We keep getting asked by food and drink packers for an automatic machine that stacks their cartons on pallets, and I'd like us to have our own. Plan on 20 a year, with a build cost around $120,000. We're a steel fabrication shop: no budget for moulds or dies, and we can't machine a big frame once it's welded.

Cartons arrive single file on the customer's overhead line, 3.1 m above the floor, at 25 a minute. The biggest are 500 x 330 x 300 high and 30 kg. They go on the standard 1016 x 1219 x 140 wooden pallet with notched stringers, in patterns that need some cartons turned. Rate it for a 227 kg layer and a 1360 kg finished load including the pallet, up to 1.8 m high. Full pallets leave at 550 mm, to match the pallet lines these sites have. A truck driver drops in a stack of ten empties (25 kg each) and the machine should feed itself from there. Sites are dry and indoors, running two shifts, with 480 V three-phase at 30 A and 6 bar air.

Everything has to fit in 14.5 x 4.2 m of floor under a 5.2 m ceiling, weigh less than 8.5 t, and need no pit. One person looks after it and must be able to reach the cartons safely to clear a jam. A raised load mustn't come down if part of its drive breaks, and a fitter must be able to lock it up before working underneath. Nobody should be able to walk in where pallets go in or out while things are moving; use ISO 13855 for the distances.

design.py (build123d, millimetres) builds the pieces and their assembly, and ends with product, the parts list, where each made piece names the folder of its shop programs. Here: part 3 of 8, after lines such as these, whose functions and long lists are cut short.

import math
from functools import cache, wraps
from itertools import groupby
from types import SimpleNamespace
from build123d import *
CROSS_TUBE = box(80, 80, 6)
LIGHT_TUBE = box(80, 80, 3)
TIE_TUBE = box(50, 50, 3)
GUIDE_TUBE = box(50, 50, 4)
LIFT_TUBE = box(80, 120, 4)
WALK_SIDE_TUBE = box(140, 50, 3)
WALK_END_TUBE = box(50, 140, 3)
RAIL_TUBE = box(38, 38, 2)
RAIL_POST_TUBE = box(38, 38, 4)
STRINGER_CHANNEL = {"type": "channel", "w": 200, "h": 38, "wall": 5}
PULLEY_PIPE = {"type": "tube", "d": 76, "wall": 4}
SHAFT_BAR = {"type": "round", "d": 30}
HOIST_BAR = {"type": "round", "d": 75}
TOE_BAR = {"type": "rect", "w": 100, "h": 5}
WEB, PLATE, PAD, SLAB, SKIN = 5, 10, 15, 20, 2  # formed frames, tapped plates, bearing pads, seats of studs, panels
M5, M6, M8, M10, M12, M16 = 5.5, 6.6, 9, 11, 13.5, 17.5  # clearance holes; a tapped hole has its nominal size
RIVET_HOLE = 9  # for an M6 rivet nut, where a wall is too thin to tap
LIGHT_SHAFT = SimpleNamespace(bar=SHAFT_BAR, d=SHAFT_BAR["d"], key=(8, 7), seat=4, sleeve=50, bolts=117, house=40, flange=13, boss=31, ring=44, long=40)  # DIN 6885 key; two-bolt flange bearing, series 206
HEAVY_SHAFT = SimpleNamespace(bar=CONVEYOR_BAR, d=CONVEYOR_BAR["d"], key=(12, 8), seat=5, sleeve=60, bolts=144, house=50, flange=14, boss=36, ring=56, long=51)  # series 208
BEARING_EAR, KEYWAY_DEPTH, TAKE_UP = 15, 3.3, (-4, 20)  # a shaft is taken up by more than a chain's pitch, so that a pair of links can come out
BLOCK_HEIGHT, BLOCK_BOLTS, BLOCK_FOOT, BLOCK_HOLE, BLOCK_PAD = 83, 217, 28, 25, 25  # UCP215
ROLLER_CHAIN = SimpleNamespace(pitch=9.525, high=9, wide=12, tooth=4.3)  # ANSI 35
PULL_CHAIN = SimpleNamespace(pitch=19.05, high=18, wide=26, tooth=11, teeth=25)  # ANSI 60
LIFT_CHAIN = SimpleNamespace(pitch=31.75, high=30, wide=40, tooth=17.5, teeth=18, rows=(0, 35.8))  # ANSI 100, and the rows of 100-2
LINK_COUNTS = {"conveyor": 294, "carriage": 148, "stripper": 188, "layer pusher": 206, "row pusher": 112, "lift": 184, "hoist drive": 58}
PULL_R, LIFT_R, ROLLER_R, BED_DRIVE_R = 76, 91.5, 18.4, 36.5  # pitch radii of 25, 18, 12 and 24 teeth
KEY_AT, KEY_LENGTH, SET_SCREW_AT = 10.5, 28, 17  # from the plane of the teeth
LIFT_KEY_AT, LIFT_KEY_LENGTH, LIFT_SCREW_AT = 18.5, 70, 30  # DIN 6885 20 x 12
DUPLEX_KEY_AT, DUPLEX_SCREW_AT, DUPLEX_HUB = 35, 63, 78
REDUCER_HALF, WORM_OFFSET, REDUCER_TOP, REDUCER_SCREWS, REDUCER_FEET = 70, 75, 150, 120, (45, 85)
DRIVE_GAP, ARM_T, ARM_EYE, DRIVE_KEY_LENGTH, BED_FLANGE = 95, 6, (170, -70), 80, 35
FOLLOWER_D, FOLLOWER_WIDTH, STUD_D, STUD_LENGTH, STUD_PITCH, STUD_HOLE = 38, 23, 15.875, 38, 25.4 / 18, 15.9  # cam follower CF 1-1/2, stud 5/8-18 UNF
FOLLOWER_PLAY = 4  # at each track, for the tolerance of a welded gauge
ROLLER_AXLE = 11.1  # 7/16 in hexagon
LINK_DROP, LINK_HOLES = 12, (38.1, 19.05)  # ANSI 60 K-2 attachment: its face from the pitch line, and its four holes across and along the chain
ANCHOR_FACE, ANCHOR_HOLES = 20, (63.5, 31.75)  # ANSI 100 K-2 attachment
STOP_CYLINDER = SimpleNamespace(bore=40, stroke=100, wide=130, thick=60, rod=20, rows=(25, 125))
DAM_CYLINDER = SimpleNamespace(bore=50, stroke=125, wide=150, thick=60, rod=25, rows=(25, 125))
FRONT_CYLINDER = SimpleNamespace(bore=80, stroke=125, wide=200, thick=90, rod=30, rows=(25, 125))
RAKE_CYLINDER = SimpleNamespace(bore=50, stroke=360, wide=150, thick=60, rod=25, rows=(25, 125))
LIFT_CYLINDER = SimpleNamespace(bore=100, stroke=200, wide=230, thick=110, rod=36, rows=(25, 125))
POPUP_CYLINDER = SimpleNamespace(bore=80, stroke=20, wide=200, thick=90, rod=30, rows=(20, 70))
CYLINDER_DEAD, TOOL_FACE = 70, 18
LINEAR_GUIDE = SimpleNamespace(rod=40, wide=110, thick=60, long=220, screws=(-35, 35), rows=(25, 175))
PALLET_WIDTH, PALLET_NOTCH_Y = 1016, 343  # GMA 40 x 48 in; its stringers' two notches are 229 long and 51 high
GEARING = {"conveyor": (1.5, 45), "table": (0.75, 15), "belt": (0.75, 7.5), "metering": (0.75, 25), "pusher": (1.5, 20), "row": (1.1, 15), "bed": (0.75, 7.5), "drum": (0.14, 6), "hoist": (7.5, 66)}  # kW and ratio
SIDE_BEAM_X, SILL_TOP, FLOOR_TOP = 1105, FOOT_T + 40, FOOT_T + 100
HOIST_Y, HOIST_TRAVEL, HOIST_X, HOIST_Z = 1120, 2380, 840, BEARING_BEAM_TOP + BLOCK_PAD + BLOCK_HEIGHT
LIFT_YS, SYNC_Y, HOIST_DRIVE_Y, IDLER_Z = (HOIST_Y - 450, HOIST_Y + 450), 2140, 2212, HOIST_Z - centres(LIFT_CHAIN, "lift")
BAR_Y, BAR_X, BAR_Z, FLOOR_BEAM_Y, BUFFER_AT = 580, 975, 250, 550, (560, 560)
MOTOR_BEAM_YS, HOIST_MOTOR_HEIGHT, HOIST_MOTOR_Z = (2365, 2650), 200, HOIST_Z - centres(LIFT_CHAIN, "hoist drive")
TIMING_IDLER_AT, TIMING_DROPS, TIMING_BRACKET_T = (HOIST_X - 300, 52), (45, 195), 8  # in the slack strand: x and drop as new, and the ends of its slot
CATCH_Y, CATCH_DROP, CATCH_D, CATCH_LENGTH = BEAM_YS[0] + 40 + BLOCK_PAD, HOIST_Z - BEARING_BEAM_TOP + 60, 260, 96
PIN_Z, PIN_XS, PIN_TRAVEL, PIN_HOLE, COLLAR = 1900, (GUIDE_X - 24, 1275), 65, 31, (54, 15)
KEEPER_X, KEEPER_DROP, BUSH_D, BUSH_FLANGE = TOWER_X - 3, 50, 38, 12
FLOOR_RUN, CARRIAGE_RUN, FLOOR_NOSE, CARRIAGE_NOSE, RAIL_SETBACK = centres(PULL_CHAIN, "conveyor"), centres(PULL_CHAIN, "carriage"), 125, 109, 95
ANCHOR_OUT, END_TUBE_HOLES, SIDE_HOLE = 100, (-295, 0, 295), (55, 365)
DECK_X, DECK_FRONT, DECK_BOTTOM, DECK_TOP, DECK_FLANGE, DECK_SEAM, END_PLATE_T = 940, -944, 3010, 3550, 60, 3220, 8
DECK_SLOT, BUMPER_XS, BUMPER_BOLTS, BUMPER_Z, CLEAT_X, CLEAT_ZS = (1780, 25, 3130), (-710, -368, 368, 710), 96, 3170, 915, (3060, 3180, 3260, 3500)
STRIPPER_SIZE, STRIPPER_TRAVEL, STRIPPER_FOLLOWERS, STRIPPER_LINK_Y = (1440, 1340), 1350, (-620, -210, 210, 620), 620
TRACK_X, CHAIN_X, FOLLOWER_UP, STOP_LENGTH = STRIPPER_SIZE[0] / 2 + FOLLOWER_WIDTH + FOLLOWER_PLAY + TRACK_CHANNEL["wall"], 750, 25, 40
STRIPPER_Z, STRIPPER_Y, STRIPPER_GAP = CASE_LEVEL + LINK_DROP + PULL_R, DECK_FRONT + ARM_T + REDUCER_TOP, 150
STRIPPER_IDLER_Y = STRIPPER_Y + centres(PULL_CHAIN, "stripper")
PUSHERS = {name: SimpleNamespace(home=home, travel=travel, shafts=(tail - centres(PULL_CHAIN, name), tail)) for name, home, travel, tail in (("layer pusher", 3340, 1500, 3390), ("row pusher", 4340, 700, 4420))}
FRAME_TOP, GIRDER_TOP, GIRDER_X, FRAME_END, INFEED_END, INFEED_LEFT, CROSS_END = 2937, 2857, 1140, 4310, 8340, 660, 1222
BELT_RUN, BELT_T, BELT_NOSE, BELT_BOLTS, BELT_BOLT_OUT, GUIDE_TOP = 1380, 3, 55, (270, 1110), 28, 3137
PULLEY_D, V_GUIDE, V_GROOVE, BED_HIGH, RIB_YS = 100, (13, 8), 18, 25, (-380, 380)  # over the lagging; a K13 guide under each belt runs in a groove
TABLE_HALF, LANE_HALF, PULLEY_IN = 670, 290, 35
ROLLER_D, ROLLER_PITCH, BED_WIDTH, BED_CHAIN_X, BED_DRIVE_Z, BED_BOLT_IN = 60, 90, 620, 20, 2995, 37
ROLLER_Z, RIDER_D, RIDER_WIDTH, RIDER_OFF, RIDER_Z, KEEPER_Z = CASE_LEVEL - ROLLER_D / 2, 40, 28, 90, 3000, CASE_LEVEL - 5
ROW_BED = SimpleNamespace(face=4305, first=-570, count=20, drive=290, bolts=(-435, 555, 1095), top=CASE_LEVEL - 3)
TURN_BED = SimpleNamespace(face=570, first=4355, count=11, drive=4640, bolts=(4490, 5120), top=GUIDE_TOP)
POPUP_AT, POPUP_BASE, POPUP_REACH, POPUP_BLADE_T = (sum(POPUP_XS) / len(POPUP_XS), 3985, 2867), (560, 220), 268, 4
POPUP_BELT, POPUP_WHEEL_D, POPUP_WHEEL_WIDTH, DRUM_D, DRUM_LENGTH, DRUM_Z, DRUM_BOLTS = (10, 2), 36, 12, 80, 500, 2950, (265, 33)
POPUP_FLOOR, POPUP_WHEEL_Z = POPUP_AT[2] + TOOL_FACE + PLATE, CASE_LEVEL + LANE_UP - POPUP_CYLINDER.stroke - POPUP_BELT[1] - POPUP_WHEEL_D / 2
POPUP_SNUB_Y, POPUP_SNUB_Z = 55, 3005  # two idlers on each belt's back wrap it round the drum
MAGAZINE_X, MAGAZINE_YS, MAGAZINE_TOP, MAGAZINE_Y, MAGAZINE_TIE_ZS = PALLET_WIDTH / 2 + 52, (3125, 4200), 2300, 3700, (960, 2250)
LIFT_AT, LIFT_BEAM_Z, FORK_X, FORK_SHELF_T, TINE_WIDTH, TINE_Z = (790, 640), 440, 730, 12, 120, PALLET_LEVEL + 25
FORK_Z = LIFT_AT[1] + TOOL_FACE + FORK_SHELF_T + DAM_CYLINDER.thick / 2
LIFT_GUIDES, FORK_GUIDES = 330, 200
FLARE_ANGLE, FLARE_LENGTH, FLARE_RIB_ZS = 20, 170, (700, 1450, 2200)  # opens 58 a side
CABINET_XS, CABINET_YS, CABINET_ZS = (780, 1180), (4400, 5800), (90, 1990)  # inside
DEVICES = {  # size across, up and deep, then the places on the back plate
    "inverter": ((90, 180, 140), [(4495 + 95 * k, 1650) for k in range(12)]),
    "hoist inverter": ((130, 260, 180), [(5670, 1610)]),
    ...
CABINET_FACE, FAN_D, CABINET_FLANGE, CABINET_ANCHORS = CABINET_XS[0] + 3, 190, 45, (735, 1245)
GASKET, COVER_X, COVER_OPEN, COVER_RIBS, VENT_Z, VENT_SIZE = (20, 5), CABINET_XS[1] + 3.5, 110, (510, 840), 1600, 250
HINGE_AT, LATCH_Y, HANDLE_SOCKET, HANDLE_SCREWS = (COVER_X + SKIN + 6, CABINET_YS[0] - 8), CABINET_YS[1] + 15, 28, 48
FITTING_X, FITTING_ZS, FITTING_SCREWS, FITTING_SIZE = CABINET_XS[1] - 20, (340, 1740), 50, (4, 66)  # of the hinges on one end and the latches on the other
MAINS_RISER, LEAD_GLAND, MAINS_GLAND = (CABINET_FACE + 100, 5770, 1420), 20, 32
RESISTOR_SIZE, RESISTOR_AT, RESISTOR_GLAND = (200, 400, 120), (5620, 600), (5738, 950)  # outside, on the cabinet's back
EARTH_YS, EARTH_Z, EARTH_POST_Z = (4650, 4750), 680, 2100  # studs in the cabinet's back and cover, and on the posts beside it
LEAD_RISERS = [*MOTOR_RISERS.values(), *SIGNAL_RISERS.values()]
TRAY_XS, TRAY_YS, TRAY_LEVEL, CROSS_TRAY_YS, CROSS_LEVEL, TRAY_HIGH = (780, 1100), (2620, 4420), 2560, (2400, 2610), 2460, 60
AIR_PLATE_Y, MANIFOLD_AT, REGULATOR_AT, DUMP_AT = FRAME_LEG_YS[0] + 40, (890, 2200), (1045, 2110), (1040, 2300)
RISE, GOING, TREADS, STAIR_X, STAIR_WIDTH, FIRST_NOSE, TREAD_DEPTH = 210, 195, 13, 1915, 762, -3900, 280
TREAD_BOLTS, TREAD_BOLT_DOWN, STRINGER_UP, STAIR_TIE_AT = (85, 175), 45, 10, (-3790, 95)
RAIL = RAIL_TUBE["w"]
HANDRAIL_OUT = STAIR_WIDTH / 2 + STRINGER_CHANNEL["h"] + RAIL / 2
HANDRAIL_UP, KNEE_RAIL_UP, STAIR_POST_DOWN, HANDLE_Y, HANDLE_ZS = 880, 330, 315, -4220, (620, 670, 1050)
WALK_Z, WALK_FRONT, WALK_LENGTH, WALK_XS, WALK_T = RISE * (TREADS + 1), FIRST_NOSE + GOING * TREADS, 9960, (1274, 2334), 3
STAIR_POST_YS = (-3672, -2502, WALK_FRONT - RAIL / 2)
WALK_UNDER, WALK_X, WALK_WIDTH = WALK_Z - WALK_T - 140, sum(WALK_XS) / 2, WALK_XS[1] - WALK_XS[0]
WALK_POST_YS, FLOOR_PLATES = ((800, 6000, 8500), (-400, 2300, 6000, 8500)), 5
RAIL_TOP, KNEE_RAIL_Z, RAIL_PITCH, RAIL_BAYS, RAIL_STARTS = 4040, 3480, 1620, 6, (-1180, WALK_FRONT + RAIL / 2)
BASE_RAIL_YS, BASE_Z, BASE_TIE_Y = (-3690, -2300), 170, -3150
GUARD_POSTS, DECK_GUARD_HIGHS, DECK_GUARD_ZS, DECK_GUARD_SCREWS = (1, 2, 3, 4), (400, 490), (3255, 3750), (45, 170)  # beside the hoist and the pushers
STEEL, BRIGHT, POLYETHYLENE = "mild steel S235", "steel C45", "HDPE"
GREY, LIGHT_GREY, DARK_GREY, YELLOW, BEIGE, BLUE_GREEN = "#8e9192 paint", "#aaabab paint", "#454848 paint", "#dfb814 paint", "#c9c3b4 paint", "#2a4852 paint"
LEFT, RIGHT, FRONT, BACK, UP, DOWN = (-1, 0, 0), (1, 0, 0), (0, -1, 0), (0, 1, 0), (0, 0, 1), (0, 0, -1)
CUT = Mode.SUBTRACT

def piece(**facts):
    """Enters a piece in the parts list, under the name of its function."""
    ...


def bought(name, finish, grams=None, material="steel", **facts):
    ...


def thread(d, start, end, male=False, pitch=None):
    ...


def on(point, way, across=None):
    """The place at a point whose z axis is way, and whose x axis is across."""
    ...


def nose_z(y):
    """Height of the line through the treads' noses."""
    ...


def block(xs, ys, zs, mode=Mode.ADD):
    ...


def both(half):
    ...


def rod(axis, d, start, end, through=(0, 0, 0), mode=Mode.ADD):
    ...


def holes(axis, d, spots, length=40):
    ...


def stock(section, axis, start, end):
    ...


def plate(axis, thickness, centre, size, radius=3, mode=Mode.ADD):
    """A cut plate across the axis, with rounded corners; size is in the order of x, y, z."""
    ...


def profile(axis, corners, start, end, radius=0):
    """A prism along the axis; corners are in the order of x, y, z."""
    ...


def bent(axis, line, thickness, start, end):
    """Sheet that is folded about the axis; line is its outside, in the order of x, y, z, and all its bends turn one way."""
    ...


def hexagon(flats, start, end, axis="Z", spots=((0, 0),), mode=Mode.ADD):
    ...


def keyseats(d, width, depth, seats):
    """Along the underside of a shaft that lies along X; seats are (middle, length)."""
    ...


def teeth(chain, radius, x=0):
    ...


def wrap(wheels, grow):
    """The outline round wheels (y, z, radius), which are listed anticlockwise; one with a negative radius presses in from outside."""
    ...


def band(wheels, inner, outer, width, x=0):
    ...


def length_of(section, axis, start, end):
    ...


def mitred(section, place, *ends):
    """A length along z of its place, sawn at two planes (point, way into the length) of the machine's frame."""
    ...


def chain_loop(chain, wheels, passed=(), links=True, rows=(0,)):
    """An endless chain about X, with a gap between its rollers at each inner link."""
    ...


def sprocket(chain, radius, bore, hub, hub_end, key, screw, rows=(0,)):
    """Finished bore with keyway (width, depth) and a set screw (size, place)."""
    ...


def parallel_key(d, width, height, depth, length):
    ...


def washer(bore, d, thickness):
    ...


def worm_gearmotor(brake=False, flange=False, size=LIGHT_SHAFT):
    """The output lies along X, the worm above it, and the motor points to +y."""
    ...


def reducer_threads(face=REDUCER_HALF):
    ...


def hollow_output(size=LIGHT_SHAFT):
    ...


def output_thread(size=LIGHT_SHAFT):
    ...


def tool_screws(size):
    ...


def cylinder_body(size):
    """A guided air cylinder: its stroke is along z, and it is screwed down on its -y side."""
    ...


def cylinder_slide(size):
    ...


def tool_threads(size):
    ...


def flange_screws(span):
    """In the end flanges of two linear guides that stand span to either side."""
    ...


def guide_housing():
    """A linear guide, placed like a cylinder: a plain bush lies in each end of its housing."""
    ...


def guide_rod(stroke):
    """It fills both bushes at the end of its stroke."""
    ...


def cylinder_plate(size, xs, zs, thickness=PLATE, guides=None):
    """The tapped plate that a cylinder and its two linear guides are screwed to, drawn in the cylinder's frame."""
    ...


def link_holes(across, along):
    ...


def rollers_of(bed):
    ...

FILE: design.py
@piece()
def make_torque_arm():
    with BuildPart() as part:
        extrude(Plane.YZ * wrap([(0, 0, 75), (*ARM_EYE, 22)], 0), ARM_T, dir=RIGHT)
        holes("X", HEAVY_SHAFT.sleeve + 6, [(0, 0, 0)])
        holes("X", M8, [(0, y, 0) for y in both(REDUCER_SCREWS / 2)])
        holes("X", M12, [(0, *ARM_EYE)])
    return part.part


def spacer(d):
    with BuildPart() as part:
        Cylinder(d / 2, DRIVE_GAP - ARM_T, align=(Align.CENTER, Align.CENTER, Align.MIN))
        chamfer(part.edges().sort_by(Axis.Z)[-1], 1)
        Hole(6.5, 2 * DRIVE_GAP)
    return part.part


@piece(material="free-cutting steel 11SMnPb30", finish="zinc steel")
def make_torque_spacer():
    return spacer(28)


@piece(material="free-cutting steel 11SMnPb30", finish="zinc steel")
def make_conveyor_spacer():
    """Wide, to spread a pallet conveyor's torque over the web of its side."""
    return spacer(60)


# Pallet magazine

@piece(finish=YELLOW)
def make_magazine_post():
    with BuildPart() as part:
        stock(CROSS_TUBE, "Z", 8, MAGAZINE_TOP)
        holes("Y", 8, [(0, -40, z) for z in MAGAZINE_TIE_ZS])
    return part.part


@piece(finish=YELLOW)
def make_magazine_front_tie():
    with BuildPart() as part:
        plate("Y", ARM_T, (0, -ARM_T / 2, 0), (2 * MAGAZINE_X + 60, 80))
        holes("Y", M8, [(x, 0, 0) for x in both(MAGAZINE_X)])
    return part.part


@piece(finish=YELLOW)
def make_magazine_side_tie():
    return length_of(TIE_TUBE, "Y", MAGAZINE_YS[0] + 40, MAGAZINE_YS[1] - 40)


FLARE = Pos(1 - 40, 40, 0) * Rot(0, 0, -FLARE_ANGLE)  # from the middle of a rear post to its inner corner


@piece(finish=YELLOW)
def make_flare_plate():
    """Leads a stack of pallets in between the rear posts."""
    with BuildPart() as part:
        plate("X", WEB, (WEB / 2, FLARE_LENGTH / 2 + 3, 0), (FLARE_LENGTH, FLARE_RIB_ZS[2] - FLARE_RIB_ZS[0] + 200))
    return part.part


@piece(finish=YELLOW)
def make_flare_rib():
    near, far = ((FLARE * Pos(WEB, y, 0)).position for y in (20, FLARE_LENGTH - 10))
    with BuildPart() as part:
        profile("Z", [(near.X, 40), (35, 40), (35, far.Y), (far.X, far.Y), (near.X, near.Y)], *both(ARM_T / 2))
    return part.part


@piece(finish=YELLOW)
def make_lift_beam():
    return length_of(LIFT_TUBE, "Y", MAGAZINE_YS[0] - 40, MAGAZINE_YS[1] + 40)


@piece(finish=YELLOW)
def make_lift_plate():
    return cylinder_plate(LIFT_CYLINDER, both(LIFT_GUIDES + 60), (LIFT_BEAM_Z - 40 - LIFT_AT[1], -5), PAD, LIFT_GUIDES)


@piece()
def make_fork_shelf():
    """In the fork cylinder's frame."""
    with BuildPart() as part:
        add(cylinder_plate(DAM_CYLINDER, both(LIFT_GUIDES + 60), (-200, -5), FORK_SHELF_T, FORK_GUIDES))
        holes("Y", M8, [(x, 0, FORK_X - LIFT_AT[0] + (LIFT_CYLINDER.thick - LINEAR_GUIDE.thick) / 2) for x in flange_screws(LIFT_GUIDES)], 200)
        holes("Y", M8, [(x, 0, FORK_X - LIFT_AT[0]) for x in tool_screws(LIFT_CYLINDER)], 200)
    return part.part


@piece(finish=YELLOW)
def make_fork():
    """In its cylinder's frame; its two tines go into the notches of a pallet's stringer."""
    low, tip = TINE_Z - FORK_Z, FORK_X - MAGAZINE_X + 40
    with BuildPart() as part:
        bent("X", [(25, TOOL_FACE), (low, TOOL_FACE), (low, tip)], 8, *both(PALLET_NOTCH_Y + TINE_WIDTH / 2))
        with BuildSketch(Plane.ZX.offset(low)):
            with Locations((tip, 0)):
                RectangleRounded(2 * DAM_CYLINDER.stroke, 2 * PALLET_NOTCH_Y - TINE_WIDTH, 10)
        extrude(amount=8, mode=CUT)
        holes("Z", M8, [(x, 0, TOOL_FACE) for x in (*tool_screws(DAM_CYLINDER), *flange_screws(FORK_GUIDES))])
    return part.part


# Cabinet and air panel

CABINET_Y, CABINET_WIDE, CABINET_DEEP = sum(CABINET_YS) / 2, CABINET_YS[1] - CABINET_YS[0], CABINET_XS[1] - CABINET_XS[0]
CABINET_Z, CABINET_HIGH = sum(CABINET_ZS) / 2, CABINET_ZS[1] - CABINET_ZS[0]
SKID_YS = (CABINET_YS[0] + 100, CABINET_YS[1] - 100)
DEVICE_SCREWS = [(CABINET_FACE, y, z + d) for (_, high, _), spots in DEVICES.values() for y, z in spots for d in both(high / 2 + 11)]


@piece(finish=BEIGE)
def make_cabinet_foot():
    with BuildPart() as part:
        plate("Z", 8, (sum(CABINET_ANCHORS) / 2, 0, 4), (CABINET_ANCHORS[1] - CABINET_ANCHORS[0] + 50, 100), 8)
        holes("Z", M12, [(x, 0, 0) for x in CABINET_ANCHORS])  # for M12 anchors
    return part.part


@piece(finish=BEIGE)
def make_cabinet_skid():
    return length_of(LIGHT_TUBE, "X", *CABINET_XS)


@piece(finish=BEIGE)
def make_cabinet_floor():
    with BuildPart() as part:
        plate("Z", SKIN, (CABINET_DEEP / 2, 0, -SKIN / 2), (CABINET_DEEP, CABINET_WIDE))
    return part.part


@piece(finish=BEIGE)
def make_cabinet_roof():
    with BuildPart() as part:
        plate("Z", SKIN, (CABINET_DEEP / 2, 0, SKIN / 2), (CABINET_DEEP, CABINET_WIDE))
        for d, risers in ((LEAD_GLAND, LEAD_RISERS), (MAINS_GLAND, [MAINS_RISER])):
            holes("Z", d + 0.5, [(x - CABINET_XS[0], y - CABINET_Y, 0) for x, y, _ in risers])
    return part.part


@piece(finish=BEIGE)
def make_cabinet_back():
    with BuildPart() as part:
        plate("X", 3, (1.5, 0, 0), (CABINET_WIDE, CABINET_HIGH))
        holes("X", 5, [(0, y - CABINET_Y, z - CABINET_Z) for _, y, z in DEVICE_SCREWS])
        holes("X", 5, [(0, RESISTOR_AT[0] - CABINET_Y, RESISTOR_AT[1] + d - CABINET_Z) for d in both(RESISTOR_SIZE[1] / 2 + 11)])
        holes("X", LEAD_GLAND + 0.5, [(0, RESISTOR_GLAND[0] - CABINET_Y, RESISTOR_GLAND[1] - CABINET_Z)])
        holes("X", M6, [(0, EARTH_YS[0] - CABINET_Y, EARTH_Z - CABINET_Z)])
        holes("X", FAN_D, [(0, y - CABINET_Y, z - CABINET_Z) for y, z in DEVICES["filter fan"][1]])
    return part.part


@piece(finish=BEIGE)
def make_cabinet_end():
    with BuildPart() as part:
        bent("Z", [(3, 0), (CABINET_DEEP, 0), (CABINET_DEEP, CABINET_FLANGE)], 3, *both(CABINET_HIGH / 2))
        holes("Y", 5, [(FITTING_X - CABINET_XS[0], 0, z + d - CABINET_Z) for z in FITTING_ZS for d in both(FITTING_SCREWS / 2)])
    return part.part


@piece(finish=BEIGE)
def make_cabinet_lintel():
    with BuildPart() as part:
        plate("X", 3, (-1.5, 0, 0), (CABINET_WIDE - 2 * CABINET_FLANGE, CABINET_FLANGE), 1)
    return part.part


@piece(finish=BEIGE)
def make_cabinet_cover():
    """The door. The isolator's handle locks it shut while the supply is on."""
    (y, z), = [(y - CABINET_Y, z - CABINET_Z) for y, z in DEVICES["isolator"][1]]
    with BuildPart() as part:
        plate("X", SKIN, (SKIN / 2, 0, 0), (CABINET_WIDE - 4, CABINET_HIGH))
        holes("X", M6, [(0, EARTH_YS[1] - CABINET_Y, EARTH_Z - CABINET_Z)])
        holes("X", HANDLE_SOCKET + 2, [(0, y, z)])
        holes("X", FAN_D, [(0, 0, VENT_Z - CABINET_Z)])
        holes("X", M5, [(0, y, z + d) for d in both(HANDLE_SCREWS / 2)] + [(0, 0, VENT_Z - CABINET_Z + d) for d in both(VENT_SIZE / 2 - 12)])
    return part.part


@piece(finish=BEIGE)
def make_cover_stile():
    return length_of(RAIL_TUBE, "Z", *both(COVER_RIBS[1] + RAIL / 2))


@piece(finish=BEIGE)
def make_cover_rib():
    return length_of(RAIL_TUBE, "Y", *both(COVER_RIBS[0] - RAIL / 2))


def tray(axis, edges, level, start, end):
    floor = level - 10
    with BuildPart() as part:
        bent(axis, [(edges[0], floor + TRAY_HIGH), (edges[0], floor), (edges[1], floor), (edges[1], floor + TRAY_HIGH)], 3, start, end)
        across, along = (Vector(RIGHT), Vector(BACK)) if axis == "Y" else (Vector(BACK), Vector(RIGHT))
        holes("Z", 9, [across * (sum(edges) / 2 + a) + along * (start + (end - start) * (k + 0.5) / 5) + Vector(0, 0, floor) for a in both(70) for k in range(5)])  # for cable ties
    return part.part


@piece()
def make_long_tray():
    return tray("Y", TRAY_XS, TRAY_LEVEL, *TRAY_YS)


@piece()
def make_cross_tray():
    return tray("X", CROSS_TRAY_YS, CROSS_LEVEL, *both(GIRDER_X))


@piece()
def make_air_plate():
    with BuildPart() as part:
        plate("Y", WEB, (970, WEB / 2, 2200), (400, 320))
        holes("Y", 5, [(MANIFOLD_AT[0], 0, MANIFOLD_AT[1] + d) for d in both(50)] + [(x + d, 0, z) for x, z in (REGULATOR_AT, DUMP_AT) for d in both(50)])
    return part.part


# Stairs and catwalk

UPSTAIRS = Vector(0, GOING, RISE).normalized()
ABOVE_STAIRS = Vector(0, -RISE, GOING).normalized()
TREAD_SPOTS = [(FIRST_NOSE + GOING * k, RISE * (k + 1)) for k in range(TREADS)]
KNEE = Vector(0, FIRST_NOSE + (HANDLE_ZS[2] - HANDRAIL_UP - RISE) * GOING / RISE, HANDLE_ZS[2])
HANDRAIL_AT = on(KNEE, UPSTAIRS, RIGHT)
HANDLE_AT = on((0, HANDLE_Y, HANDLE_ZS[2]), BACK, RIGHT)


def stringer_place(side):
    middle = Vector(STAIR_X + side * STAIR_WIDTH / 2, FIRST_NOSE, RISE + STRINGER_UP) - ABOVE_STAIRS * STRINGER_CHANNEL["w"] / 2
    return on(middle, UPSTAIRS, ABOVE_STAIRS * side)


def knee_rail_place(bay):
    return on((0, STAIR_POST_YS[bay], nose_z(STAIR_POST_YS[bay]) + KNEE_RAIL_UP), UPSTAIRS, RIGHT)


@piece(finish=LIGHT_GREY)
def make_left_stringer():
    place = stringer_place(-1)
    with BuildPart() as part:
        add(mitred(STRINGER_CHANNEL, place, ((0, 0, 0), UP), ((0, WALK_FRONT, 0), FRONT)))
        holes("Y", M10, [(place.inverse() * Pos(place.position.X, y + d, z - TREAD_BOLT_DOWN)).position for y, z in TREAD_SPOTS for d in TREAD_BOLTS if y + d < WALK_FRONT - 15])
    return part.part


@piece(finish=LIGHT_GREY)
def make_right_stringer():
    with BuildPart() as part:
        add(make_left_stringer())
        mirror(about=Plane.YZ, mode=Mode.REPLACE)
    return part.part


@piece()
def make_stair_tie():
    return length_of(RAIL_TUBE, "X", *both(STAIR_WIDTH / 2))

@piece(finish=LIGHT_GREY)
def make_stair_post():
    """Drawn at the first tread's nose."""
    underside = Vector(0, 0, RISE + HANDRAIL_UP) - ABOVE_STAIRS * RAIL / 2
    return mitred(RAIL_POST_TUBE, Location(), ((0, 0, RISE - STAIR_POST_DOWN), UP), (underside, -ABOVE_STAIRS))


@piece(finish=LIGHT_GREY)
def make_stair_top_post():
    return length_of(RAIL_POST_TUBE, "Z", WALK_Z - STAIR_POST_DOWN, RAIL_TOP)


@piece(finish=LIGHT_GREY)
def make_handrail():
    return mitred(RAIL_TUBE, HANDRAIL_AT, (KNEE, UPSTAIRS + Vector(BACK)), ((0, WALK_FRONT - RAIL, 0), FRONT))


def knee_rail(bay):
    return mitred(RAIL_TUBE, knee_rail_place(bay), ((0, STAIR_POST_YS[bay] + RAIL / 2, 0), BACK), ((0, STAIR_POST_YS[bay + 1] - RAIL / 2, 0), FRONT))


@piece(finish=LIGHT_GREY)
def make_lower_knee_rail():
    return knee_rail(0)


@piece(finish=LIGHT_GREY)
def make_upper_knee_rail():
    return knee_rail(1)


@piece(finish=LIGHT_GREY)
def make_handle_top():
    return mitred(RAIL_TUBE, HANDLE_AT, (HANDLE_AT.position, (0, 1, 1)), (KNEE, -UPSTAIRS - Vector(BACK)))


@piece(finish=LIGHT_GREY)
def make_handle_front():
    return mitred(RAIL_TUBE, Pos(0, HANDLE_Y, 0), ((0, 0, HANDLE_ZS[0]), UP), (HANDLE_AT.position, (0, -1, -1)))


@piece(finish=LIGHT_GREY)
def make_handle_bottom():
    return length_of(RAIL_TUBE, "Y", HANDLE_Y + RAIL / 2, STAIR_POST_YS[0] - RAIL / 2)


BASE_X = STAIR_X + HANDRAIL_OUT + RAIL / 2 + 25


@piece(finish=LIGHT_GREY)
def make_base_rail():
    return length_of(TIE_TUBE, "Y", *BASE_RAIL_YS)


@piece(finish=DARK_GREY)
def make_base_tie():
    return length_of(TIE_TUBE, "X", STAIR_X - STAIR_WIDTH / 2, BASE_X - 25)


@piece()
def make_catwalk_post():
    with BuildPart() as part:
        stock(LIGHT_TUBE, "Z", 8, WALK_UNDER)
        holes("X", RIVET_HOLE, [(-40, 0, EARTH_POST_Z)])
    return part.part


@piece()
def make_catwalk_outer_post():
    return length_of(LIGHT_TUBE, "Z", 8, WALK_Z - 10)


@piece()
def make_catwalk_side():
    return length_of(WALK_SIDE_TUBE, "Y", 0, WALK_LENGTH / 2 - 50)


@piece()
def make_catwalk_end():
    return length_of(WALK_END_TUBE, "X", *both(WALK_WIDTH / 2))


@piece()
def make_catwalk_rib():
    return length_of(GUIDE_TUBE, "X", *both(WALK_WIDTH / 2 - 50))


@piece(finish="#6c6f6e paint")
def make_catwalk_floor():
    with BuildPart() as part:
        plate("Z", WALK_T, (0, 0, -WALK_T / 2), (WALK_WIDTH - 20, WALK_LENGTH / FLOOR_PLATES - 4))
    return part.part


@piece(finish=LIGHT_GREY)
def make_rail_post():
    return length_of(RAIL_POST_TUBE, "Z", WALK_UNDER, RAIL_TOP - RAIL)


@piece(finish=LIGHT_GREY)
def make_top_rail():
    return length_of(RAIL_TUBE, "Y", 0, (RAIL_BAYS * RAIL_PITCH + RAIL) / 2)


@piece(finish=LIGHT_GREY)
def make_knee_rail():
    return length_of(RAIL_TUBE, "Y", RAIL / 2, RAIL_PITCH - RAIL / 2)


@piece(finish=YELLOW, folder="rail_post")
def make_yellow_rail_post():
    return length_of(RAIL_POST_TUBE, "Z", WALK_UNDER, RAIL_TOP - RAIL)


@piece(finish=YELLOW, folder="top_rail")
def make_yellow_top_rail():
    return length_of(RAIL_TUBE, "Y", 0, (RAIL_BAYS * RAIL_PITCH + RAIL) / 2)


@piece(finish=YELLOW, folder="knee_rail")
def make_yellow_knee_rail():
    return length_of(RAIL_TUBE, "Y", RAIL / 2, RAIL_PITCH - RAIL / 2)


@piece(finish=LIGHT_GREY)
def make_landing_top_rail():
    return length_of(RAIL_TUBE, "X", WALK_XS[0] - RAIL, STAIR_X - HANDRAIL_OUT + RAIL / 2)


@piece(finish=LIGHT_GREY)
def make_landing_knee_rail():
    return length_of(RAIL_TUBE, "X", WALK_XS[0], STAIR_X - HANDRAIL_OUT + RAIL / 2)


@piece(finish=LIGHT_GREY)
def make_end_top_rail():
    return length_of(RAIL_TUBE, "X", *both(WALK_WIDTH / 2))


@piece(finish=LIGHT_GREY)
def make_end_knee_rail():
    return length_of(RAIL_TUBE, "X", *both(WALK_WIDTH / 2 - RAIL))


@piece(finish=LIGHT_GREY)
def make_toe_board():
    return length_of(TOE_BAR, "Y", 0, (RAIL_BAYS * RAIL_PITCH + RAIL) / 2)


@piece(finish=YELLOW)
def make_guard_strip():
    with BuildPart() as part:
        bottom, top = DECK_GUARD_ZS[0] - DECK_GUARD_HIGHS[0] / 2, DECK_GUARD_ZS[1] + DECK_GUARD_HIGHS[1] / 2
        plate("X", ARM_T, (-ARM_T / 2, 0, (top + bottom) / 2), (120, top - bottom))
        holes("X", 6, [(0, y, z + d) for y in both(DECK_GUARD_SCREWS[0]) for z in DECK_GUARD_ZS for d in both(DECK_GUARD_SCREWS[1])])
    return part.part


def deck_guard(high):
    with BuildPart() as part:
        plate("X", SKIN, (SKIN / 2, 0, 0), (RAIL_PITCH - 50, high))
        holes("X", M6, [(0, y, z) for y in both(RAIL_PITCH / 2 - DECK_GUARD_SCREWS[0]) for z in both(DECK_GUARD_SCREWS[1])])
    return part.part


@piece(finish=YELLOW)
def make_deck_guard():
    return deck_guard(DECK_GUARD_HIGHS[0])


@piece(finish=YELLOW)
def make_upper_deck_guard():
    return deck_guard(DECK_GUARD_HIGHS[1])


@piece(finish=YELLOW)
def make_screen_plate():
    with BuildPart() as part:
        plate("X", WEB, (WEB / 2, 0, 0), (360, 260))
        holes("X", 5, [(0, y, 0) for y in both(165)])
    return part.part


# Bought: drives

RATINGS = {name: f"{kilowatts} kW 480 V, {ratio}:1" for name, (kilowatts, ratio) in GEARING.items()}
CONVEYOR_DRIVE, TABLE_DRIVE, BELT_DRIVE = (f"worm gear motor {RATINGS[name]}, hollow shaft {size.d}" for name, size in (("conveyor", HEAVY_SHAFT), ("table", LIGHT_SHAFT), ("belt", LIGHT_SHAFT)))
METERING_DRIVE = f"worm gear motor {RATINGS['metering']}, with brake, hollow shaft 30"
PUSHER_DRIVE, ROW_DRIVE = (f"worm gear motor {RATINGS[name]}, with brake and encoder, hollow shaft 30" for name in ("pusher", "row"))
BED_DRIVE = f"flanged worm gear motor {RATINGS['bed']}"
DRUM_DRIVE = f"drum motor {DRUM_D} x {DRUM_LENGTH}, {RATINGS['drum']}, lagged, on foot brackets"
HOIST_DRIVE = f"helical gear motor {RATINGS['hoist']}, with spring-applied brake 80 N m and encoder"


@bought(CONVEYOR_DRIVE, BLUE_GREEN, 38000, threads=reducer_threads())
def make_conveyor_gearmotor():
    return worm_gearmotor(size=HEAVY_SHAFT)


@bought(CONVEYOR_DRIVE, "bare steel", 1900, threads=output_thread(HEAVY_SHAFT))
def make_conveyor_gearmotor_output():
    return hollow_output(HEAVY_SHAFT)


@bought(TABLE_DRIVE, BLUE_GREEN, 30000, threads=reducer_threads())
def make_table_gearmotor():
    return worm_gearmotor()


@bought(TABLE_DRIVE, "bare steel", 1500, threads=output_thread())
def make_table_gearmotor_output():
    return hollow_output()


@bought(BELT_DRIVE, BLUE_GREEN, 30000, threads=reducer_threads())
def make_belt_gearmotor():
    return worm_gearmotor()


@bought(BELT_DRIVE, "bare steel", 1500, threads=output_thread())
def make_belt_gearmotor_output():
    return hollow_output()


@bought(METERING_DRIVE, BLUE_GREEN, 35000, threads=reducer_threads())
def make_metering_gearmotor():
    return worm_gearmotor(brake=True)


@bought(METERING_DRIVE, "bare steel", 1500, threads=output_thread())
def make_metering_gearmotor_output():
    return hollow_output()


@bought(PUSHER_DRIVE, "#3b5b69 paint", 43000, threads=reducer_threads())
def make_brake_gearmotor():
    return worm_gearmotor(brake=True)


@bought(PUSHER_DRIVE, "bare steel", 1500, threads=output_thread())
def make_brake_gearmotor_output():
    return hollow_output()


@bought(ROW_DRIVE, "#3b5b69 paint", 40000, threads=reducer_threads())
def make_row_gearmotor():
    return worm_gearmotor(brake=True)


@bought(ROW_DRIVE, "bare steel", 1500, threads=output_thread())
def make_row_gearmotor_output():
    return hollow_output()


BED_MOTOR_X = -WEB - BED_FLANGE - REDUCER_HALF


@bought(BED_DRIVE, BLUE_GREEN, 31000, threads=reducer_threads(REDUCER_HALF + BED_FLANGE))
def make_bed_gearmotor():
    return worm_gearmotor(flange=True)


@bought(BED_DRIVE, "bare steel", 2500)
def make_bed_gearmotor_output():
    """Drawn about the plane of its chain."""
    with BuildPart() as part:
        rod("X", 50, BED_MOTOR_X - BED_CHAIN_X - REDUCER_HALF, -BED_CHAIN_X - WEB - 1)
        rod("X", LIGHT_SHAFT.d, -BED_CHAIN_X - WEB - 1, 30)
        keyseats(LIGHT_SHAFT.d, LIGHT_SHAFT.key[0], LIGHT_SHAFT.seat, [(KEY_AT, KEY_LENGTH)])
    return part.part


DRUM_FOOT = POPUP_FLOOR + PLATE - DRUM_Z


@bought(DRUM_DRIVE, "aluminium", 4500)
def make_drum_motor():
    """Its fixed shaft, with the motor inside the shell."""
    with BuildPart() as part:
        rod("X", 20, *both(DRUM_BOLTS[0]))
        rod("X", DRUM_D - 10, *both(DRUM_LENGTH / 2 - 100))
        for x in both(DRUM_BOLTS[0]):
            block((x - 10, x + 10), both(20), (DRUM_FOOT, 18))
            block((x - 10, x + 10), both(DRUM_BOLTS[1] + 12), (DRUM_FOOT - PLATE, DRUM_FOOT))
            holes("Z", M8, [(x, y, DRUM_FOOT) for y in both(DRUM_BOLTS[1])], 2 * PLATE)
    return part.part


@bought(DRUM_DRIVE, "black rubber", 3000)
def make_drum_motor_output():
    with BuildPart() as part:
        rod("X", DRUM_D, *both(DRUM_LENGTH / 2))
        rod("X", 20.1, *both(DRUM_LENGTH / 2), mode=CUT)
        rod("X", DRUM_D - 8, *both(DRUM_LENGTH / 2 - 20), mode=CUT)
    return part.part


@bought(HOIST_DRIVE, BLUE_GREEN, 190000)
def make_hoist_gearmotor():
    """Along X, which counts from the tower's front."""
    near, far = MOTOR_BEAM_YS
    with BuildPart() as part:
        block((near - 70, far + 50), both(85), (-HOIST_MOTOR_HEIGHT, 0))
        rod("X", 170, near - 70, far + 50)
        block((near - 25, far - 25), both(85), (0, 130))
        rod("X", 250, near + 35, far - 35)
        block((near - 40, far + 40), both(135), (-HOIST_MOTOR_HEIGHT, BLOCK_FOOT - HOIST_MOTOR_HEIGHT))
        rod("X", 300, far + 50, far + 75)  # NEMA 213TC face
        rod("X", 240, far + 75, far + 420)
        with BuildSketch(Plane.YZ.offset(far + 75)):
            with PolarLocations(120, 24):
                Rectangle(24, 6)
        extrude(amount=345)
        rod("X", 270, far + 420, far + 600)  # brake and fan
        block((far + 140, far + 280), both(65), (100, 200))  # terminal box
        rod("X", HOIST_BAR["d"] + 0.1, near - 70, near + 150, mode=CUT)
        holes("Z", BLOCK_HOLE, [(x, y, -HOIST_MOTOR_HEIGHT) for x in MOTOR_BEAM_YS for y in both(BLOCK_BOLTS / 2)], 2 * BLOCK_FOOT)
    return part.part


@bought(HOIST_DRIVE, "bare steel", 10000)
def make_hoist_gearmotor_output():
    with BuildPart() as part:
        rod("X", HOIST_BAR["d"], HOIST_DRIVE_Y - 22, MOTOR_BEAM_YS[0] + 149)
        keyseats(HOIST_BAR["d"], 20, 7.5, [(HOIST_DRIVE_Y + DUPLEX_KEY_AT, LIFT_KEY_LENGTH)])
    return part.part


SAFETY_CATCH = "safety catch 2500 N m, bore 75, keyed, with clamp collar and switch: it locks its shaft above 45 rpm"
CATCH_SWITCH = (CATCH_LENGTH + 15, 0, 115)


@bought(SAFETY_CATCH, "#b8341f paint", 24000)
def make_safety_catch():
    """About its shaft, from the face of its pad."""
    with BuildPart() as part:
        rod("X", CATCH_D, 0, CATCH_LENGTH)
        block((0, BLOCK_FOOT), both(137), (-CATCH_DROP - 35, 0))
        block((CATCH_LENGTH, CATCH_LENGTH + 30), both(20), (75, CATCH_SWITCH[2]))
        rod("X", 120.1, 0, CATCH_LENGTH, mode=CUT)
        holes("X", BLOCK_HOLE, [(0, y, -CATCH_DROP) for y in both(BLOCK_BOLTS / 2)], 2 * BLOCK_FOOT)
    return part.part


@bought(SAFETY_CATCH, "bare steel", 6000)
def make_safety_catch_rotor():
    with BuildPart() as part:
        rod("X", 120, 0, CATCH_LENGTH)
        rod("X", HOIST_BAR["d"], 0, CATCH_LENGTH, mode=CUT)
        block((0, CATCH_LENGTH), both(10), (0, -HOIST_BAR["d"] / 2 - 4.9), CUT)
    return part.part


STOP_AIR, DAM_AIR, FRONT_AIR, POPUP_AIR = (f"guided air cylinder {c.bore} x {c.stroke}, cushioned, with flow controls and reed switches" for c in (STOP_CYLINDER, DAM_CYLINDER, FRONT_CYLINDER, POPUP_CYLINDER))
RAKE_AIR, LIFT_AIR = (f"guided air cylinder {c.bore} x {c.stroke}, cushioned, with flow controls, reed switches and a spring-applied rod lock with its 24 V valve" for c in (RAKE_CYLINDER, LIFT_CYLINDER))
RAKE_SLIDE, LIFT_SLIDE, FORK_SLIDE = (f"linear guide with hardened rod {LINEAR_GUIDE.rod} and two bronze bushes, stroke {c.stroke}" for c in (RAKE_CYLINDER, LIFT_CYLINDER, DAM_CYLINDER))
FLANGE_THREADS = [thread(8, (x, 0, TOOL_FACE), (x, 0, 2)) for x in LINEAR_GUIDE.screws]


@bought(STOP_AIR, "aluminium", 2300, "aluminium")
def make_stop_cylinder():
    return cylinder_body(STOP_CYLINDER)


@bought(STOP_AIR, "chrome", 1500, threads=tool_threads(STOP_CYLINDER))
def make_stop_cylinder_slide():
    return cylinder_slide(STOP_CYLINDER)


@bought(DAM_AIR, "aluminium", 3500, "aluminium")
def make_dam_cylinder():
    return cylinder_body(DAM_CYLINDER)


@bought(DAM_AIR, "chrome", 2700, threads=tool_threads(DAM_CYLINDER))
def make_dam_cylinder_slide():
    return cylinder_slide(DAM_CYLINDER)


@bought(FRONT_AIR, "aluminium", 7000, "aluminium")
def make_front_cylinder():
    return cylinder_body(FRONT_CYLINDER)


@bought(FRONT_AIR, "chrome", 4500, threads=tool_threads(FRONT_CYLINDER))
def make_front_cylinder_slide():
    return cylinder_slide(FRONT_CYLINDER)


@bought(RAKE_AIR, "aluminium", 7000, "aluminium")
def make_rake_cylinder():
    return cylinder_body(RAKE_CYLINDER)


@bought(RAKE_AIR, "chrome", 5000, threads=tool_threads(RAKE_CYLINDER))
def make_rake_cylinder_slide():
    return cylinder_slide(RAKE_CYLINDER)


@bought(LIFT_AIR, "aluminium", 12000, "aluminium")
def make_lift_cylinder():
    return cylinder_body(LIFT_CYLINDER)


@bought(LIFT_AIR, "chrome", 8000, threads=tool_threads(LIFT_CYLINDER))
def make_lift_cylinder_slide():
    return cylinder_slide(LIFT_CYLINDER)


@bought(POPUP_AIR, "aluminium", 3800, "aluminium")
def make_popup_cylinder():
    return cylinder_body(POPUP_CYLINDER)


@bought(POPUP_AIR, "chrome", 3000, threads=tool_threads(POPUP_CYLINDER))
def make_popup_cylinder_slide():
    return cylinder_slide(POPUP_CYLINDER)


@bought(RAKE_SLIDE, "aluminium", 3300, "aluminium")
def make_rake_guide():
    return guide_housing()


@bought(RAKE_SLIDE, "chrome", 6400, threads=FLANGE_THREADS)
def make_rake_guide_rod():
    return guide_rod(RAKE_CYLINDER.stroke)


@bought(LIFT_SLIDE, "aluminium", 3300, "aluminium")
def make_lift_guide():
    return guide_housing()


@bought(LIFT_SLIDE, "chrome", 4800, threads=FLANGE_THREADS)
def make_lift_guide_rod():
    return guide_rod(LIFT_CYLINDER.stroke)


@bought(FORK_SLIDE, "aluminium", 3300, "aluminium")
def make_fork_guide():
    return guide_housing()


@bought(FORK_SLIDE, "chrome", 4100, threads=FLANGE_THREADS)
def make_fork_guide_rod():
    return guide_rod(DAM_CYLINDER.stroke)


# Bought: bearings, sprockets, chains and belts

FLANGE_BEARING, CONVEYOR_BEARING = (f"two-bolt flange bearing, series {series}, bore {size.d}, for M12 bolts, with clamp collar" for series, size in ((206, LIGHT_SHAFT), (208, HEAVY_SHAFT)))
PILLOW_BLOCK, POPUP_IDLER = "pillow block bearing UCP215 with clamp collar", f"crowned ball bearing idler {POPUP_WHEEL_D} x {POPUP_WHEEL_WIDTH}, for an M6 screw"
PULL_IDLER, LIFT_IDLER = "ball bearing idler sprocket ANSI 60, 25 teeth", "ball bearing idler sprocket ANSI 100, 18 teeth"
CASE_ROLLER = "conveyor roller 60 x 580 with sprung hexagon axle, ball bearings and 12-tooth ANSI 35 sprocket"
IDLER_OFF, LIFT_IDLER_OFF = 20, LIFT_YS[0] - (HOIST_Y - FLOOR_BEAM_Y + 50 + PAD)


def flange_housing(size):
    with BuildPart() as part:
        extrude(wrap([(0, 0, size.house), (size.bolts / 2, 0, BEARING_EAR), (0, 0, size.house), (-size.bolts / 2, 0, BEARING_EAR)], 0), size.flange)
        rod("Z", 2 * size.house - 4, 0, size.boss)
        holes("Z", size.ring + 0.1, [(0, 0, 0)], 2 * size.long)
        holes("Z", 14, [(x, 0, 0) for x in both(size.bolts / 2)])
    return part.part


def flange_ring(size):
    with BuildPart() as part:
        rod("Z", size.ring, 2, size.long)
        rod("Z", size.d, 2, size.long, mode=CUT)
    return part.part


@bought(FLANGE_BEARING, "#30383c paint", 700, "cast iron")
def make_flange_bearing():
    return flange_housing(LIGHT_SHAFT)


@bought(FLANGE_BEARING, "bare steel", 250)
def make_flange_bearing_ring():
    return flange_ring(LIGHT_SHAFT)


@bought(CONVEYOR_BEARING, "#30383c paint", 1100, "cast iron")
def make_conveyor_bearing():
    return flange_housing(HEAVY_SHAFT)


@bought(CONVEYOR_BEARING, "bare steel", 500)
def make_conveyor_bearing_ring():
    return flange_ring(HEAVY_SHAFT)


@bought(PILLOW_BLOCK, "#30383c paint", 5500, "cast iron")
def make_pillow_block():
    with BuildPart() as part:
        block(both(37), both(137), (-BLOCK_HEIGHT, BLOCK_FOOT - BLOCK_HEIGHT))
        block(both(24), both(75), (-BLOCK_HEIGHT, 0))
        rod("X", 164, *both(25))
        rod("X", 100.1, *both(40), mode=CUT)
        holes("Z", BLOCK_HOLE, [(0, y, -BLOCK_HEIGHT) for y in both(BLOCK_BOLTS / 2)], 2 * BLOCK_FOOT)
    return part.part


@bought(PILLOW_BLOCK, "bare steel", 1800)
def make_pillow_block_ring():
    with BuildPart() as part:
        rod("X", 100, *both(38))
        rod("X", HOIST_BAR["d"], *both(38), mode=CUT)
    return part.part


@bought("sprocket ANSI 60B25, bore 30, hardened teeth", "blackened steel", threads=[thread(8, (SET_SCREW_AT, 0, 42), (SET_SCREW_AT, 0, 15))])
def make_sprocket():
    return sprocket(PULL_CHAIN, PULL_R, LIGHT_SHAFT.d, 85, 26.5, (LIGHT_SHAFT.key[0], KEYWAY_DEPTH), (8, SET_SCREW_AT))


@bought("sprocket ANSI 60B25, bore 40, hardened teeth", "blackened steel", threads=[thread(8, (SET_SCREW_AT, 0, 42), (SET_SCREW_AT, 0, 20))])
def make_conveyor_sprocket():
    return sprocket(PULL_CHAIN, PULL_R, HEAVY_SHAFT.d, 85, 26.5, (HEAVY_SHAFT.key[0], KEYWAY_DEPTH), (8, SET_SCREW_AT))


@bought("sprocket ANSI 35B24, bore 30, hardened teeth", "blackened steel", threads=[thread(8, (SET_SCREW_AT, 0, 25), (SET_SCREW_AT, 0, 15))])
def make_bed_sprocket():
    return sprocket(ROLLER_CHAIN, BED_DRIVE_R, LIGHT_SHAFT.d, 50, 26.5, (LIGHT_SHAFT.key[0], KEYWAY_DEPTH), (8, SET_SCREW_AT))


@bought("sprocket ANSI 100B18, bore 75, hardened teeth", "blackened steel", threads=[thread(12, (LIFT_SCREW_AT, 0, 57), (LIFT_SCREW_AT, 0, 37.5))])
def make_lift_sprocket():
    return sprocket(LIFT_CHAIN, LIFT_R, HOIST_BAR["d"], 114, 46, (20, 4.9), (12, LIFT_SCREW_AT))


@bought("duplex sprocket ANSI D100B18, bore 75, hardened teeth", "blackened steel", threads=[thread(12, (DUPLEX_SCREW_AT, 0, 57), (DUPLEX_SCREW_AT, 0, 37.5))])
def make_drive_sprocket():
    return sprocket(LIFT_CHAIN, LIFT_R, HOIST_BAR["d"], 114, DUPLEX_HUB, (20, 4.9), (12, DUPLEX_SCREW_AT), LIFT_CHAIN.rows)


def idler_wheel(chain, radius):
    with BuildPart() as part:
        teeth(chain, radius)
        rod("X", 70, *both(12))
        rod("X", 36.1, *both(12), mode=CUT)
    return part.part


def idler_ring(off):
    with BuildPart() as part:
        rod("X", 36, -15, off)
        rod("X", 16.3, -15, off, mode=CUT)
    return part.part


@bought(PULL_IDLER, "blackened steel")
def make_stripper_idler():
    return idler_wheel(PULL_CHAIN, PULL_R)


@bought(PULL_IDLER, "bare steel")
def make_stripper_idler_ring():
    return idler_ring(IDLER_OFF)


@bought(LIFT_IDLER, "blackened steel")
def make_lift_idler():
    return idler_wheel(LIFT_CHAIN, LIFT_R)


@bought(LIFT_IDLER, "bare steel")
def make_lift_idler_ring():
    return idler_ring(LIFT_IDLER_OFF)


@bought(POPUP_IDLER, "zinc steel")
def make_popup_idler():
    with BuildPart() as part:  # without its crown
        rod("X", POPUP_WHEEL_D, *both(POPUP_WHEEL_WIDTH / 2 - 0.5))
        rod("X", 16.1, *both(POPUP_WHEEL_WIDTH), mode=CUT)
    return part.part


@bought(POPUP_IDLER, "bare steel")
def make_popup_idler_ring():
    with BuildPart() as part:
        rod("X", 16, *both(POPUP_WHEEL_WIDTH / 2))
        rod("X", 6.2, *both(POPUP_WHEEL_WIDTH), mode=CUT)
    return part.part


def pull_chain(run):
    return chain_loop(PULL_CHAIN, [(0, 0, PULL_R), (run, 0, PULL_R)])


def lift_chain(down, rows=(0,)):
    return chain_loop(LIFT_CHAIN, [(0, 0, LIFT_R), (0, -down, LIFT_R)], rows=rows)


def bed_chain(bed):
    """Two riders wrap it a quarter turn round the drive sprocket."""
    along, (near, far) = rollers_of(bed), [(bed.drive + y, RIDER_Z, -(RIDER_D + ROLLER_CHAIN.high) / 2 - 0.1) for y in both(RIDER_OFF)]
    wheels = [(along[0], ROLLER_Z, ROLLER_R), near, (bed.drive, BED_DRIVE_Z, BED_DRIVE_R), far, (along[-1], ROLLER_Z, ROLLER_R)]
    return chain_loop(ROLLER_CHAIN, wheels, [(y, ROLLER_Z, ROLLER_R) for y in along[1:-1]], links=False)


@bought("polyethylene chain rider 40 x 28 with steel sleeve", "white plastic", 60, POLYETHYLENE)
def make_chain_rider():
    return washer(10.5, RIDER_D, RIDER_WIDTH)


@bought(f"roller chain ANSI 60, {LINK_COUNTS['conveyor']} links", "blackened steel", 8400)
def make_conveyor_chain():
    return pull_chain(FLOOR_RUN)


@bought(f"roller chain ANSI 60, {LINK_COUNTS['carriage']} links", "blackened steel", 4400)
def make_carriage_chain():
    return pull_chain(CARRIAGE_RUN)


@bought(f"roller chain ANSI 60, {LINK_COUNTS['stripper']} links", "blackened steel", 5400)
def make_stripper_chain():
    return pull_chain(STRIPPER_IDLER_Y - STRIPPER_Y)


@bought(f"roller chain ANSI 60, {LINK_COUNTS['layer pusher']} links", "blackened steel", 5900)
def make_layer_pusher_chain():
    return pull_chain(PUSHERS["layer pusher"].shafts[1] - PUSHERS["layer pusher"].shafts[0])


@bought(f"roller chain ANSI 60, {LINK_COUNTS['row pusher']} links", "blackened steel", 3200)
def make_row_pusher_chain():
    return pull_chain(PUSHERS["row pusher"].shafts[1] - PUSHERS["row pusher"].shafts[0])


@bought(f"roller chain ANSI 100, {LINK_COUNTS['lift']} links", "blackened steel", 23000)
def make_lift_chain():
    return lift_chain(HOIST_Z - IDLER_Z)


@bought("roller chain ANSI 100, 124 links", "blackened steel", 15400)
def make_timing_chain():
    return chain_loop(LIFT_CHAIN, [(0, 0, LIFT_R), (-2 * HOIST_X, 0, LIFT_R), (-HOIST_X - TIMING_IDLER_AT[0], -TIMING_IDLER_AT[1], LIFT_R)])


@bought(f"duplex roller chain ANSI 100-2, {LINK_COUNTS['hoist drive']} links", "blackened steel", 14300)
def make_hoist_drive_chain():
    return lift_chain(HOIST_Z - HOIST_MOTOR_Z, LIFT_CHAIN.rows)


@bought("roller chain ANSI 35, 378 links", "blackened steel", 1200)
def make_row_roller_chain():
    return bed_chain(ROW_BED)


@bought("roller chain ANSI 35, 208 links", "blackened steel", 650)
def make_turn_roller_chain():
    return bed_chain(TURN_BED)


def belt(half):
    wheels = [(y, 0, PULLEY_D / 2) for y in (0, BELT_RUN)]
    with BuildPart() as part:
        band(wheels, 0, BELT_T, 2 * (half - PULLEY_IN) - 10)
        band(wheels, -V_GUIDE[1], 0, V_GUIDE[0])  # the guide and its groove have square flanks here
    return part.part


def lagging(half):
    with BuildPart() as part:
        rod("X", PULLEY_D, *both(half - PULLEY_IN))
        rod("X", PULLEY_D, *both(V_GROOVE / 2), mode=CUT)
        rod("X", PULLEY_D - 2 * V_GUIDE[1] - 2, *both(V_GROOVE / 2))
        rod("X", PULLEY_PIPE["d"] + 0.1, *both(half), mode=CUT)
    return part.part


@bought("rubber pulley lagging 100 x 76 x 1270, grooved for a K13 guide", "black rubber", material="rubber")
def make_table_lagging():
    return lagging(TABLE_HALF)


@bought("rubber pulley lagging 100 x 76 x 510, grooved for a K13 guide", "black rubber", material="rubber")
def make_lane_lagging():
    return lagging(LANE_HALF)


@bought("laced conveyor belt 1260 x 3080 with a K13 V-guide", "#2a45b0 plastic", material="rubber")
def make_table_belt():
    return belt(TABLE_HALF)


@bought("laced grip-top conveyor belt 500 x 3080 with a K13 V-guide", "black rubber", material="rubber")
def make_lane_belt():
    return belt(LANE_HALF)


@bought("elastic polyurethane belt 10 x 2, welded endless, 8% short of its path", "#2f8a4a plastic", material="TPU")
def make_popup_belt():
    ends = [(y, POPUP_WHEEL_Z, POPUP_WHEEL_D / 2) for y in both(POPUP_REACH)]
    snubs = [(y, POPUP_SNUB_Z, -POPUP_WHEEL_D / 2 - POPUP_BELT[1]) for y in both(POPUP_SNUB_Y)]
    with BuildPart() as part:
        band([ends[0], snubs[0], (0, DRUM_Z, DRUM_D / 2), snubs[1], ends[1]], 0, POPUP_BELT[1], POPUP_BELT[0])
    return part.part


@bought(CASE_ROLLER, "zinc steel", 1700)
def make_case_roller():
    with BuildPart() as part:
        rod("X", ROLLER_D, 36, BED_WIDTH - 4)
        rod("X", ROLLER_D - 3, 56, BED_WIDTH - 24, mode=CUT)
        rod("X", 28, BED_CHAIN_X, 36)
        teeth(ROLLER_CHAIN, ROLLER_R, BED_CHAIN_X)
        rod("X", 17.1, 0, BED_WIDTH, mode=CUT)
    return part.part


@bought(CASE_ROLLER, "zinc steel", 700)
def make_case_roller_axle():
    with BuildPart() as part:
        hexagon(ROLLER_AXLE, -WEB, BED_WIDTH + WEB, "X")
        rod("X", 17, 0.1, BED_WIDTH - 0.1)
    return part.part


@bought("cam follower CF 1-1/2 with needle bearing, stud 5/8-18 UNF", "bare steel", threads=[thread(STUD_D, (0, 0, -SLAB), (0, 0, -STUD_LENGTH), True, STUD_PITCH)])
def make_cam_follower():
    with BuildPart() as part:  # its ring turns on its stud; here they are one solid
        rod("Z", FOLLOWER_D, 1, FOLLOWER_WIDTH)
        rod("Z", 26, 0, 1)
        rod("Z", STUD_D, -STUD_LENGTH, 0)
        hexagon(8, FOLLOWER_WIDTH - 6, FOLLOWER_WIDTH, mode=CUT)
    return part.part


def thrust_pad():
    """It slides on a track's web, and keeps the followers' ends off it."""
    with BuildPart() as part:
        rod("Z", 16, 2 - SLAB, 0)
        hexagon(24, 0, 8)
        rod("Z", 22, 8, FOLLOWER_WIDTH + FOLLOWER_PLAY - 0.1)
        chamfer(part.edges().sort_by(Axis.Z)[-1], 3)
    return part.part


PAD_THREAD = [thread(16, (0, 0, 0), (0, 0, 2 - SLAB), True)]


@bought("polyamide slide pad 22 x 27 on an M16 stud", "white plastic", 60, threads=PAD_THREAD)
def make_fixed_pad():
    return thrust_pad()


@bought("spring plunger M16 with polyamide pad 22, stroke 8, 200 N", "white plastic", 60, threads=PAD_THREAD)
def make_sprung_pad():
    return thrust_pad()  # at mid-stroke, in one solid


@bought("attachment link K-2 for ANSI 60 chain", "blackened steel")
def make_attachment_link():
    """About the chain's pitch line."""
    with BuildPart() as part:
        block(both(LINK_HOLES[0] / 2 + 8), both(LINK_HOLES[1] / 2 + 8), (-LINK_DROP, -PULL_CHAIN.high / 2))
        holes("Z", 5.2, [(x, y, -LINK_DROP) for x, y in link_holes(*LINK_HOLES)])
    return part.part


@bought("attachment link K-2 for ANSI 100 chain", "blackened steel")
def make_anchor_link():
    with BuildPart() as part:
        block((LIFT_CHAIN.high / 2, ANCHOR_FACE), both(ANCHOR_HOLES[0] / 2 + 13), both(ANCHOR_HOLES[1] / 2 + 13))
        holes("X", 8.7, [(ANCHOR_FACE, y, z) for y, z in link_holes(*ANCHOR_HOLES)])
    return part.part


@bought("parallel key DIN 6885 A 8 x 7 x 28", "bare steel")
def make_key():
    return parallel_key(LIGHT_SHAFT.d, *LIGHT_SHAFT.key, LIGHT_SHAFT.seat, KEY_LENGTH)


@bought("parallel key DIN 6885 A 8 x 7 x 80", "bare steel")
def make_drive_key():
    return parallel_key(LIGHT_SHAFT.d, *LIGHT_SHAFT.key, LIGHT_SHAFT.seat, DRIVE_KEY_LENGTH)


@bought("parallel key DIN 6885 A 12 x 8 x 28", "bare steel")
def make_conveyor_key():
    return parallel_key(HEAVY_SHAFT.d, *HEAVY_SHAFT.key, HEAVY_SHAFT.seat, KEY_LENGTH)


@bought("parallel key DIN 6885 A 12 x 8 x 80", "bare steel")
def make_conveyor_drive_key():
    return parallel_key(HEAVY_SHAFT.d, *HEAVY_SHAFT.key, HEAVY_SHAFT.seat, DRIVE_KEY_LENGTH)


@bought("parallel key DIN 6885 A 20 x 12 x 70", "bare steel")
def make_hoist_key():
    return parallel_key(HOIST_BAR["d"], 20, 12, 7.5, LIFT_KEY_LENGTH)


@bought("clamp collar 30 x 54 x 15", "blackened steel")
def make_clamp_collar():
    return washer(SHAFT_BAR["d"], *COLLAR)


@bought("flanged rubber friction bush 30 x 38", "black rubber", material="rubber")
def make_friction_bush():
    with BuildPart() as part:
        rod("Z", BUSH_D + 0.04, 0, WEB)
        rod("Z", BUSH_D + 8, -BUSH_FLANGE, 0)
        rod("Z", SHAFT_BAR["d"] - 0.4, -BUSH_FLANGE, WEB, mode=CUT)
    return part.part


# Bought: buffers, feet and treads

BUFFER_HIGH = BAR_Z - 50 - FLOOR_TOP


def buffer(d, high):
    with BuildPart() as part:
        rod("Z", d, 0, high)
        fillet(part.edges().sort_by(Axis.Z)[-1], 5)
        rod("Z", 12, -15, 0)
    return part.part


@bought("rubber buffer 70 x 85, M12 stud", "black rubber", 400, "rubber", threads=[thread(12, (0, 0, 0), (0, 0, -15), True)])
def make_hoist_buffer():
    return buffer(70, BUFFER_HIGH)


@bought("urethane bumper 150 x 120 x 44 with tapped steel back", "black rubber", 1300, "rubber", threads=[thread(16, (x, 0, 0), (x, 24, 0)) for x in both(BUMPER_BOLTS / 2)])
def make_stripper_bumper():
    with BuildPart() as part:
        block(both(75), (0, HOIST_Y - STRIPPER_SIZE[1] / 2 - STRIPPER_TRAVEL - DECK_FRONT), (-100, 20))
        holes("Y", 16, [(x, 0, 0) for x in both(BUMPER_BOLTS / 2)], 48)
    return part.part


@bought("urethane stop block 40 x 36 x 20 with steel sleeve", "#c8501e plastic", 45, "TPU")
def make_track_stop():
    with BuildPart() as part:
        Box(STOP_LENGTH, 36, 20, align=(Align.CENTER, Align.CENTER, Align.MIN))
        with Locations((0, 0, 20)):
            CounterBoreHole(M8 / 2, 7.5, 9, 20)
    return part.part

def levelling_foot(tab=False):
    with BuildPart() as part:
        Cone(45, 40, 7, align=(Align.CENTER, Align.CENTER, Align.MIN))
        hexagon(24, 7, 14)
        rod("Z", 16, 14, BASE_Z - 26)
        if tab:
            plate("Z", WEB, (ANCHOR_OUT / 2 + 10, 0, WEB / 2), (ANCHOR_OUT + 20, 40), 10)
            holes("Z", M12, [(ANCHOR_OUT, 0, 0)])  # for an M12 anchor, clear of the conveyor's side
    return part.part


FOOT_THREAD = [thread(16, (0, 0, 14), (0, 0, BASE_Z - 26), True)]


@bought("levelling foot 90 x M16", "zinc steel", threads=FOOT_THREAD)
def make_levelling_foot():
    return levelling_foot()


@bought("levelling foot 90 x M16 with anchor tab", "zinc steel", threads=FOOT_THREAD)
def make_anchor_foot():
    return levelling_foot(True)
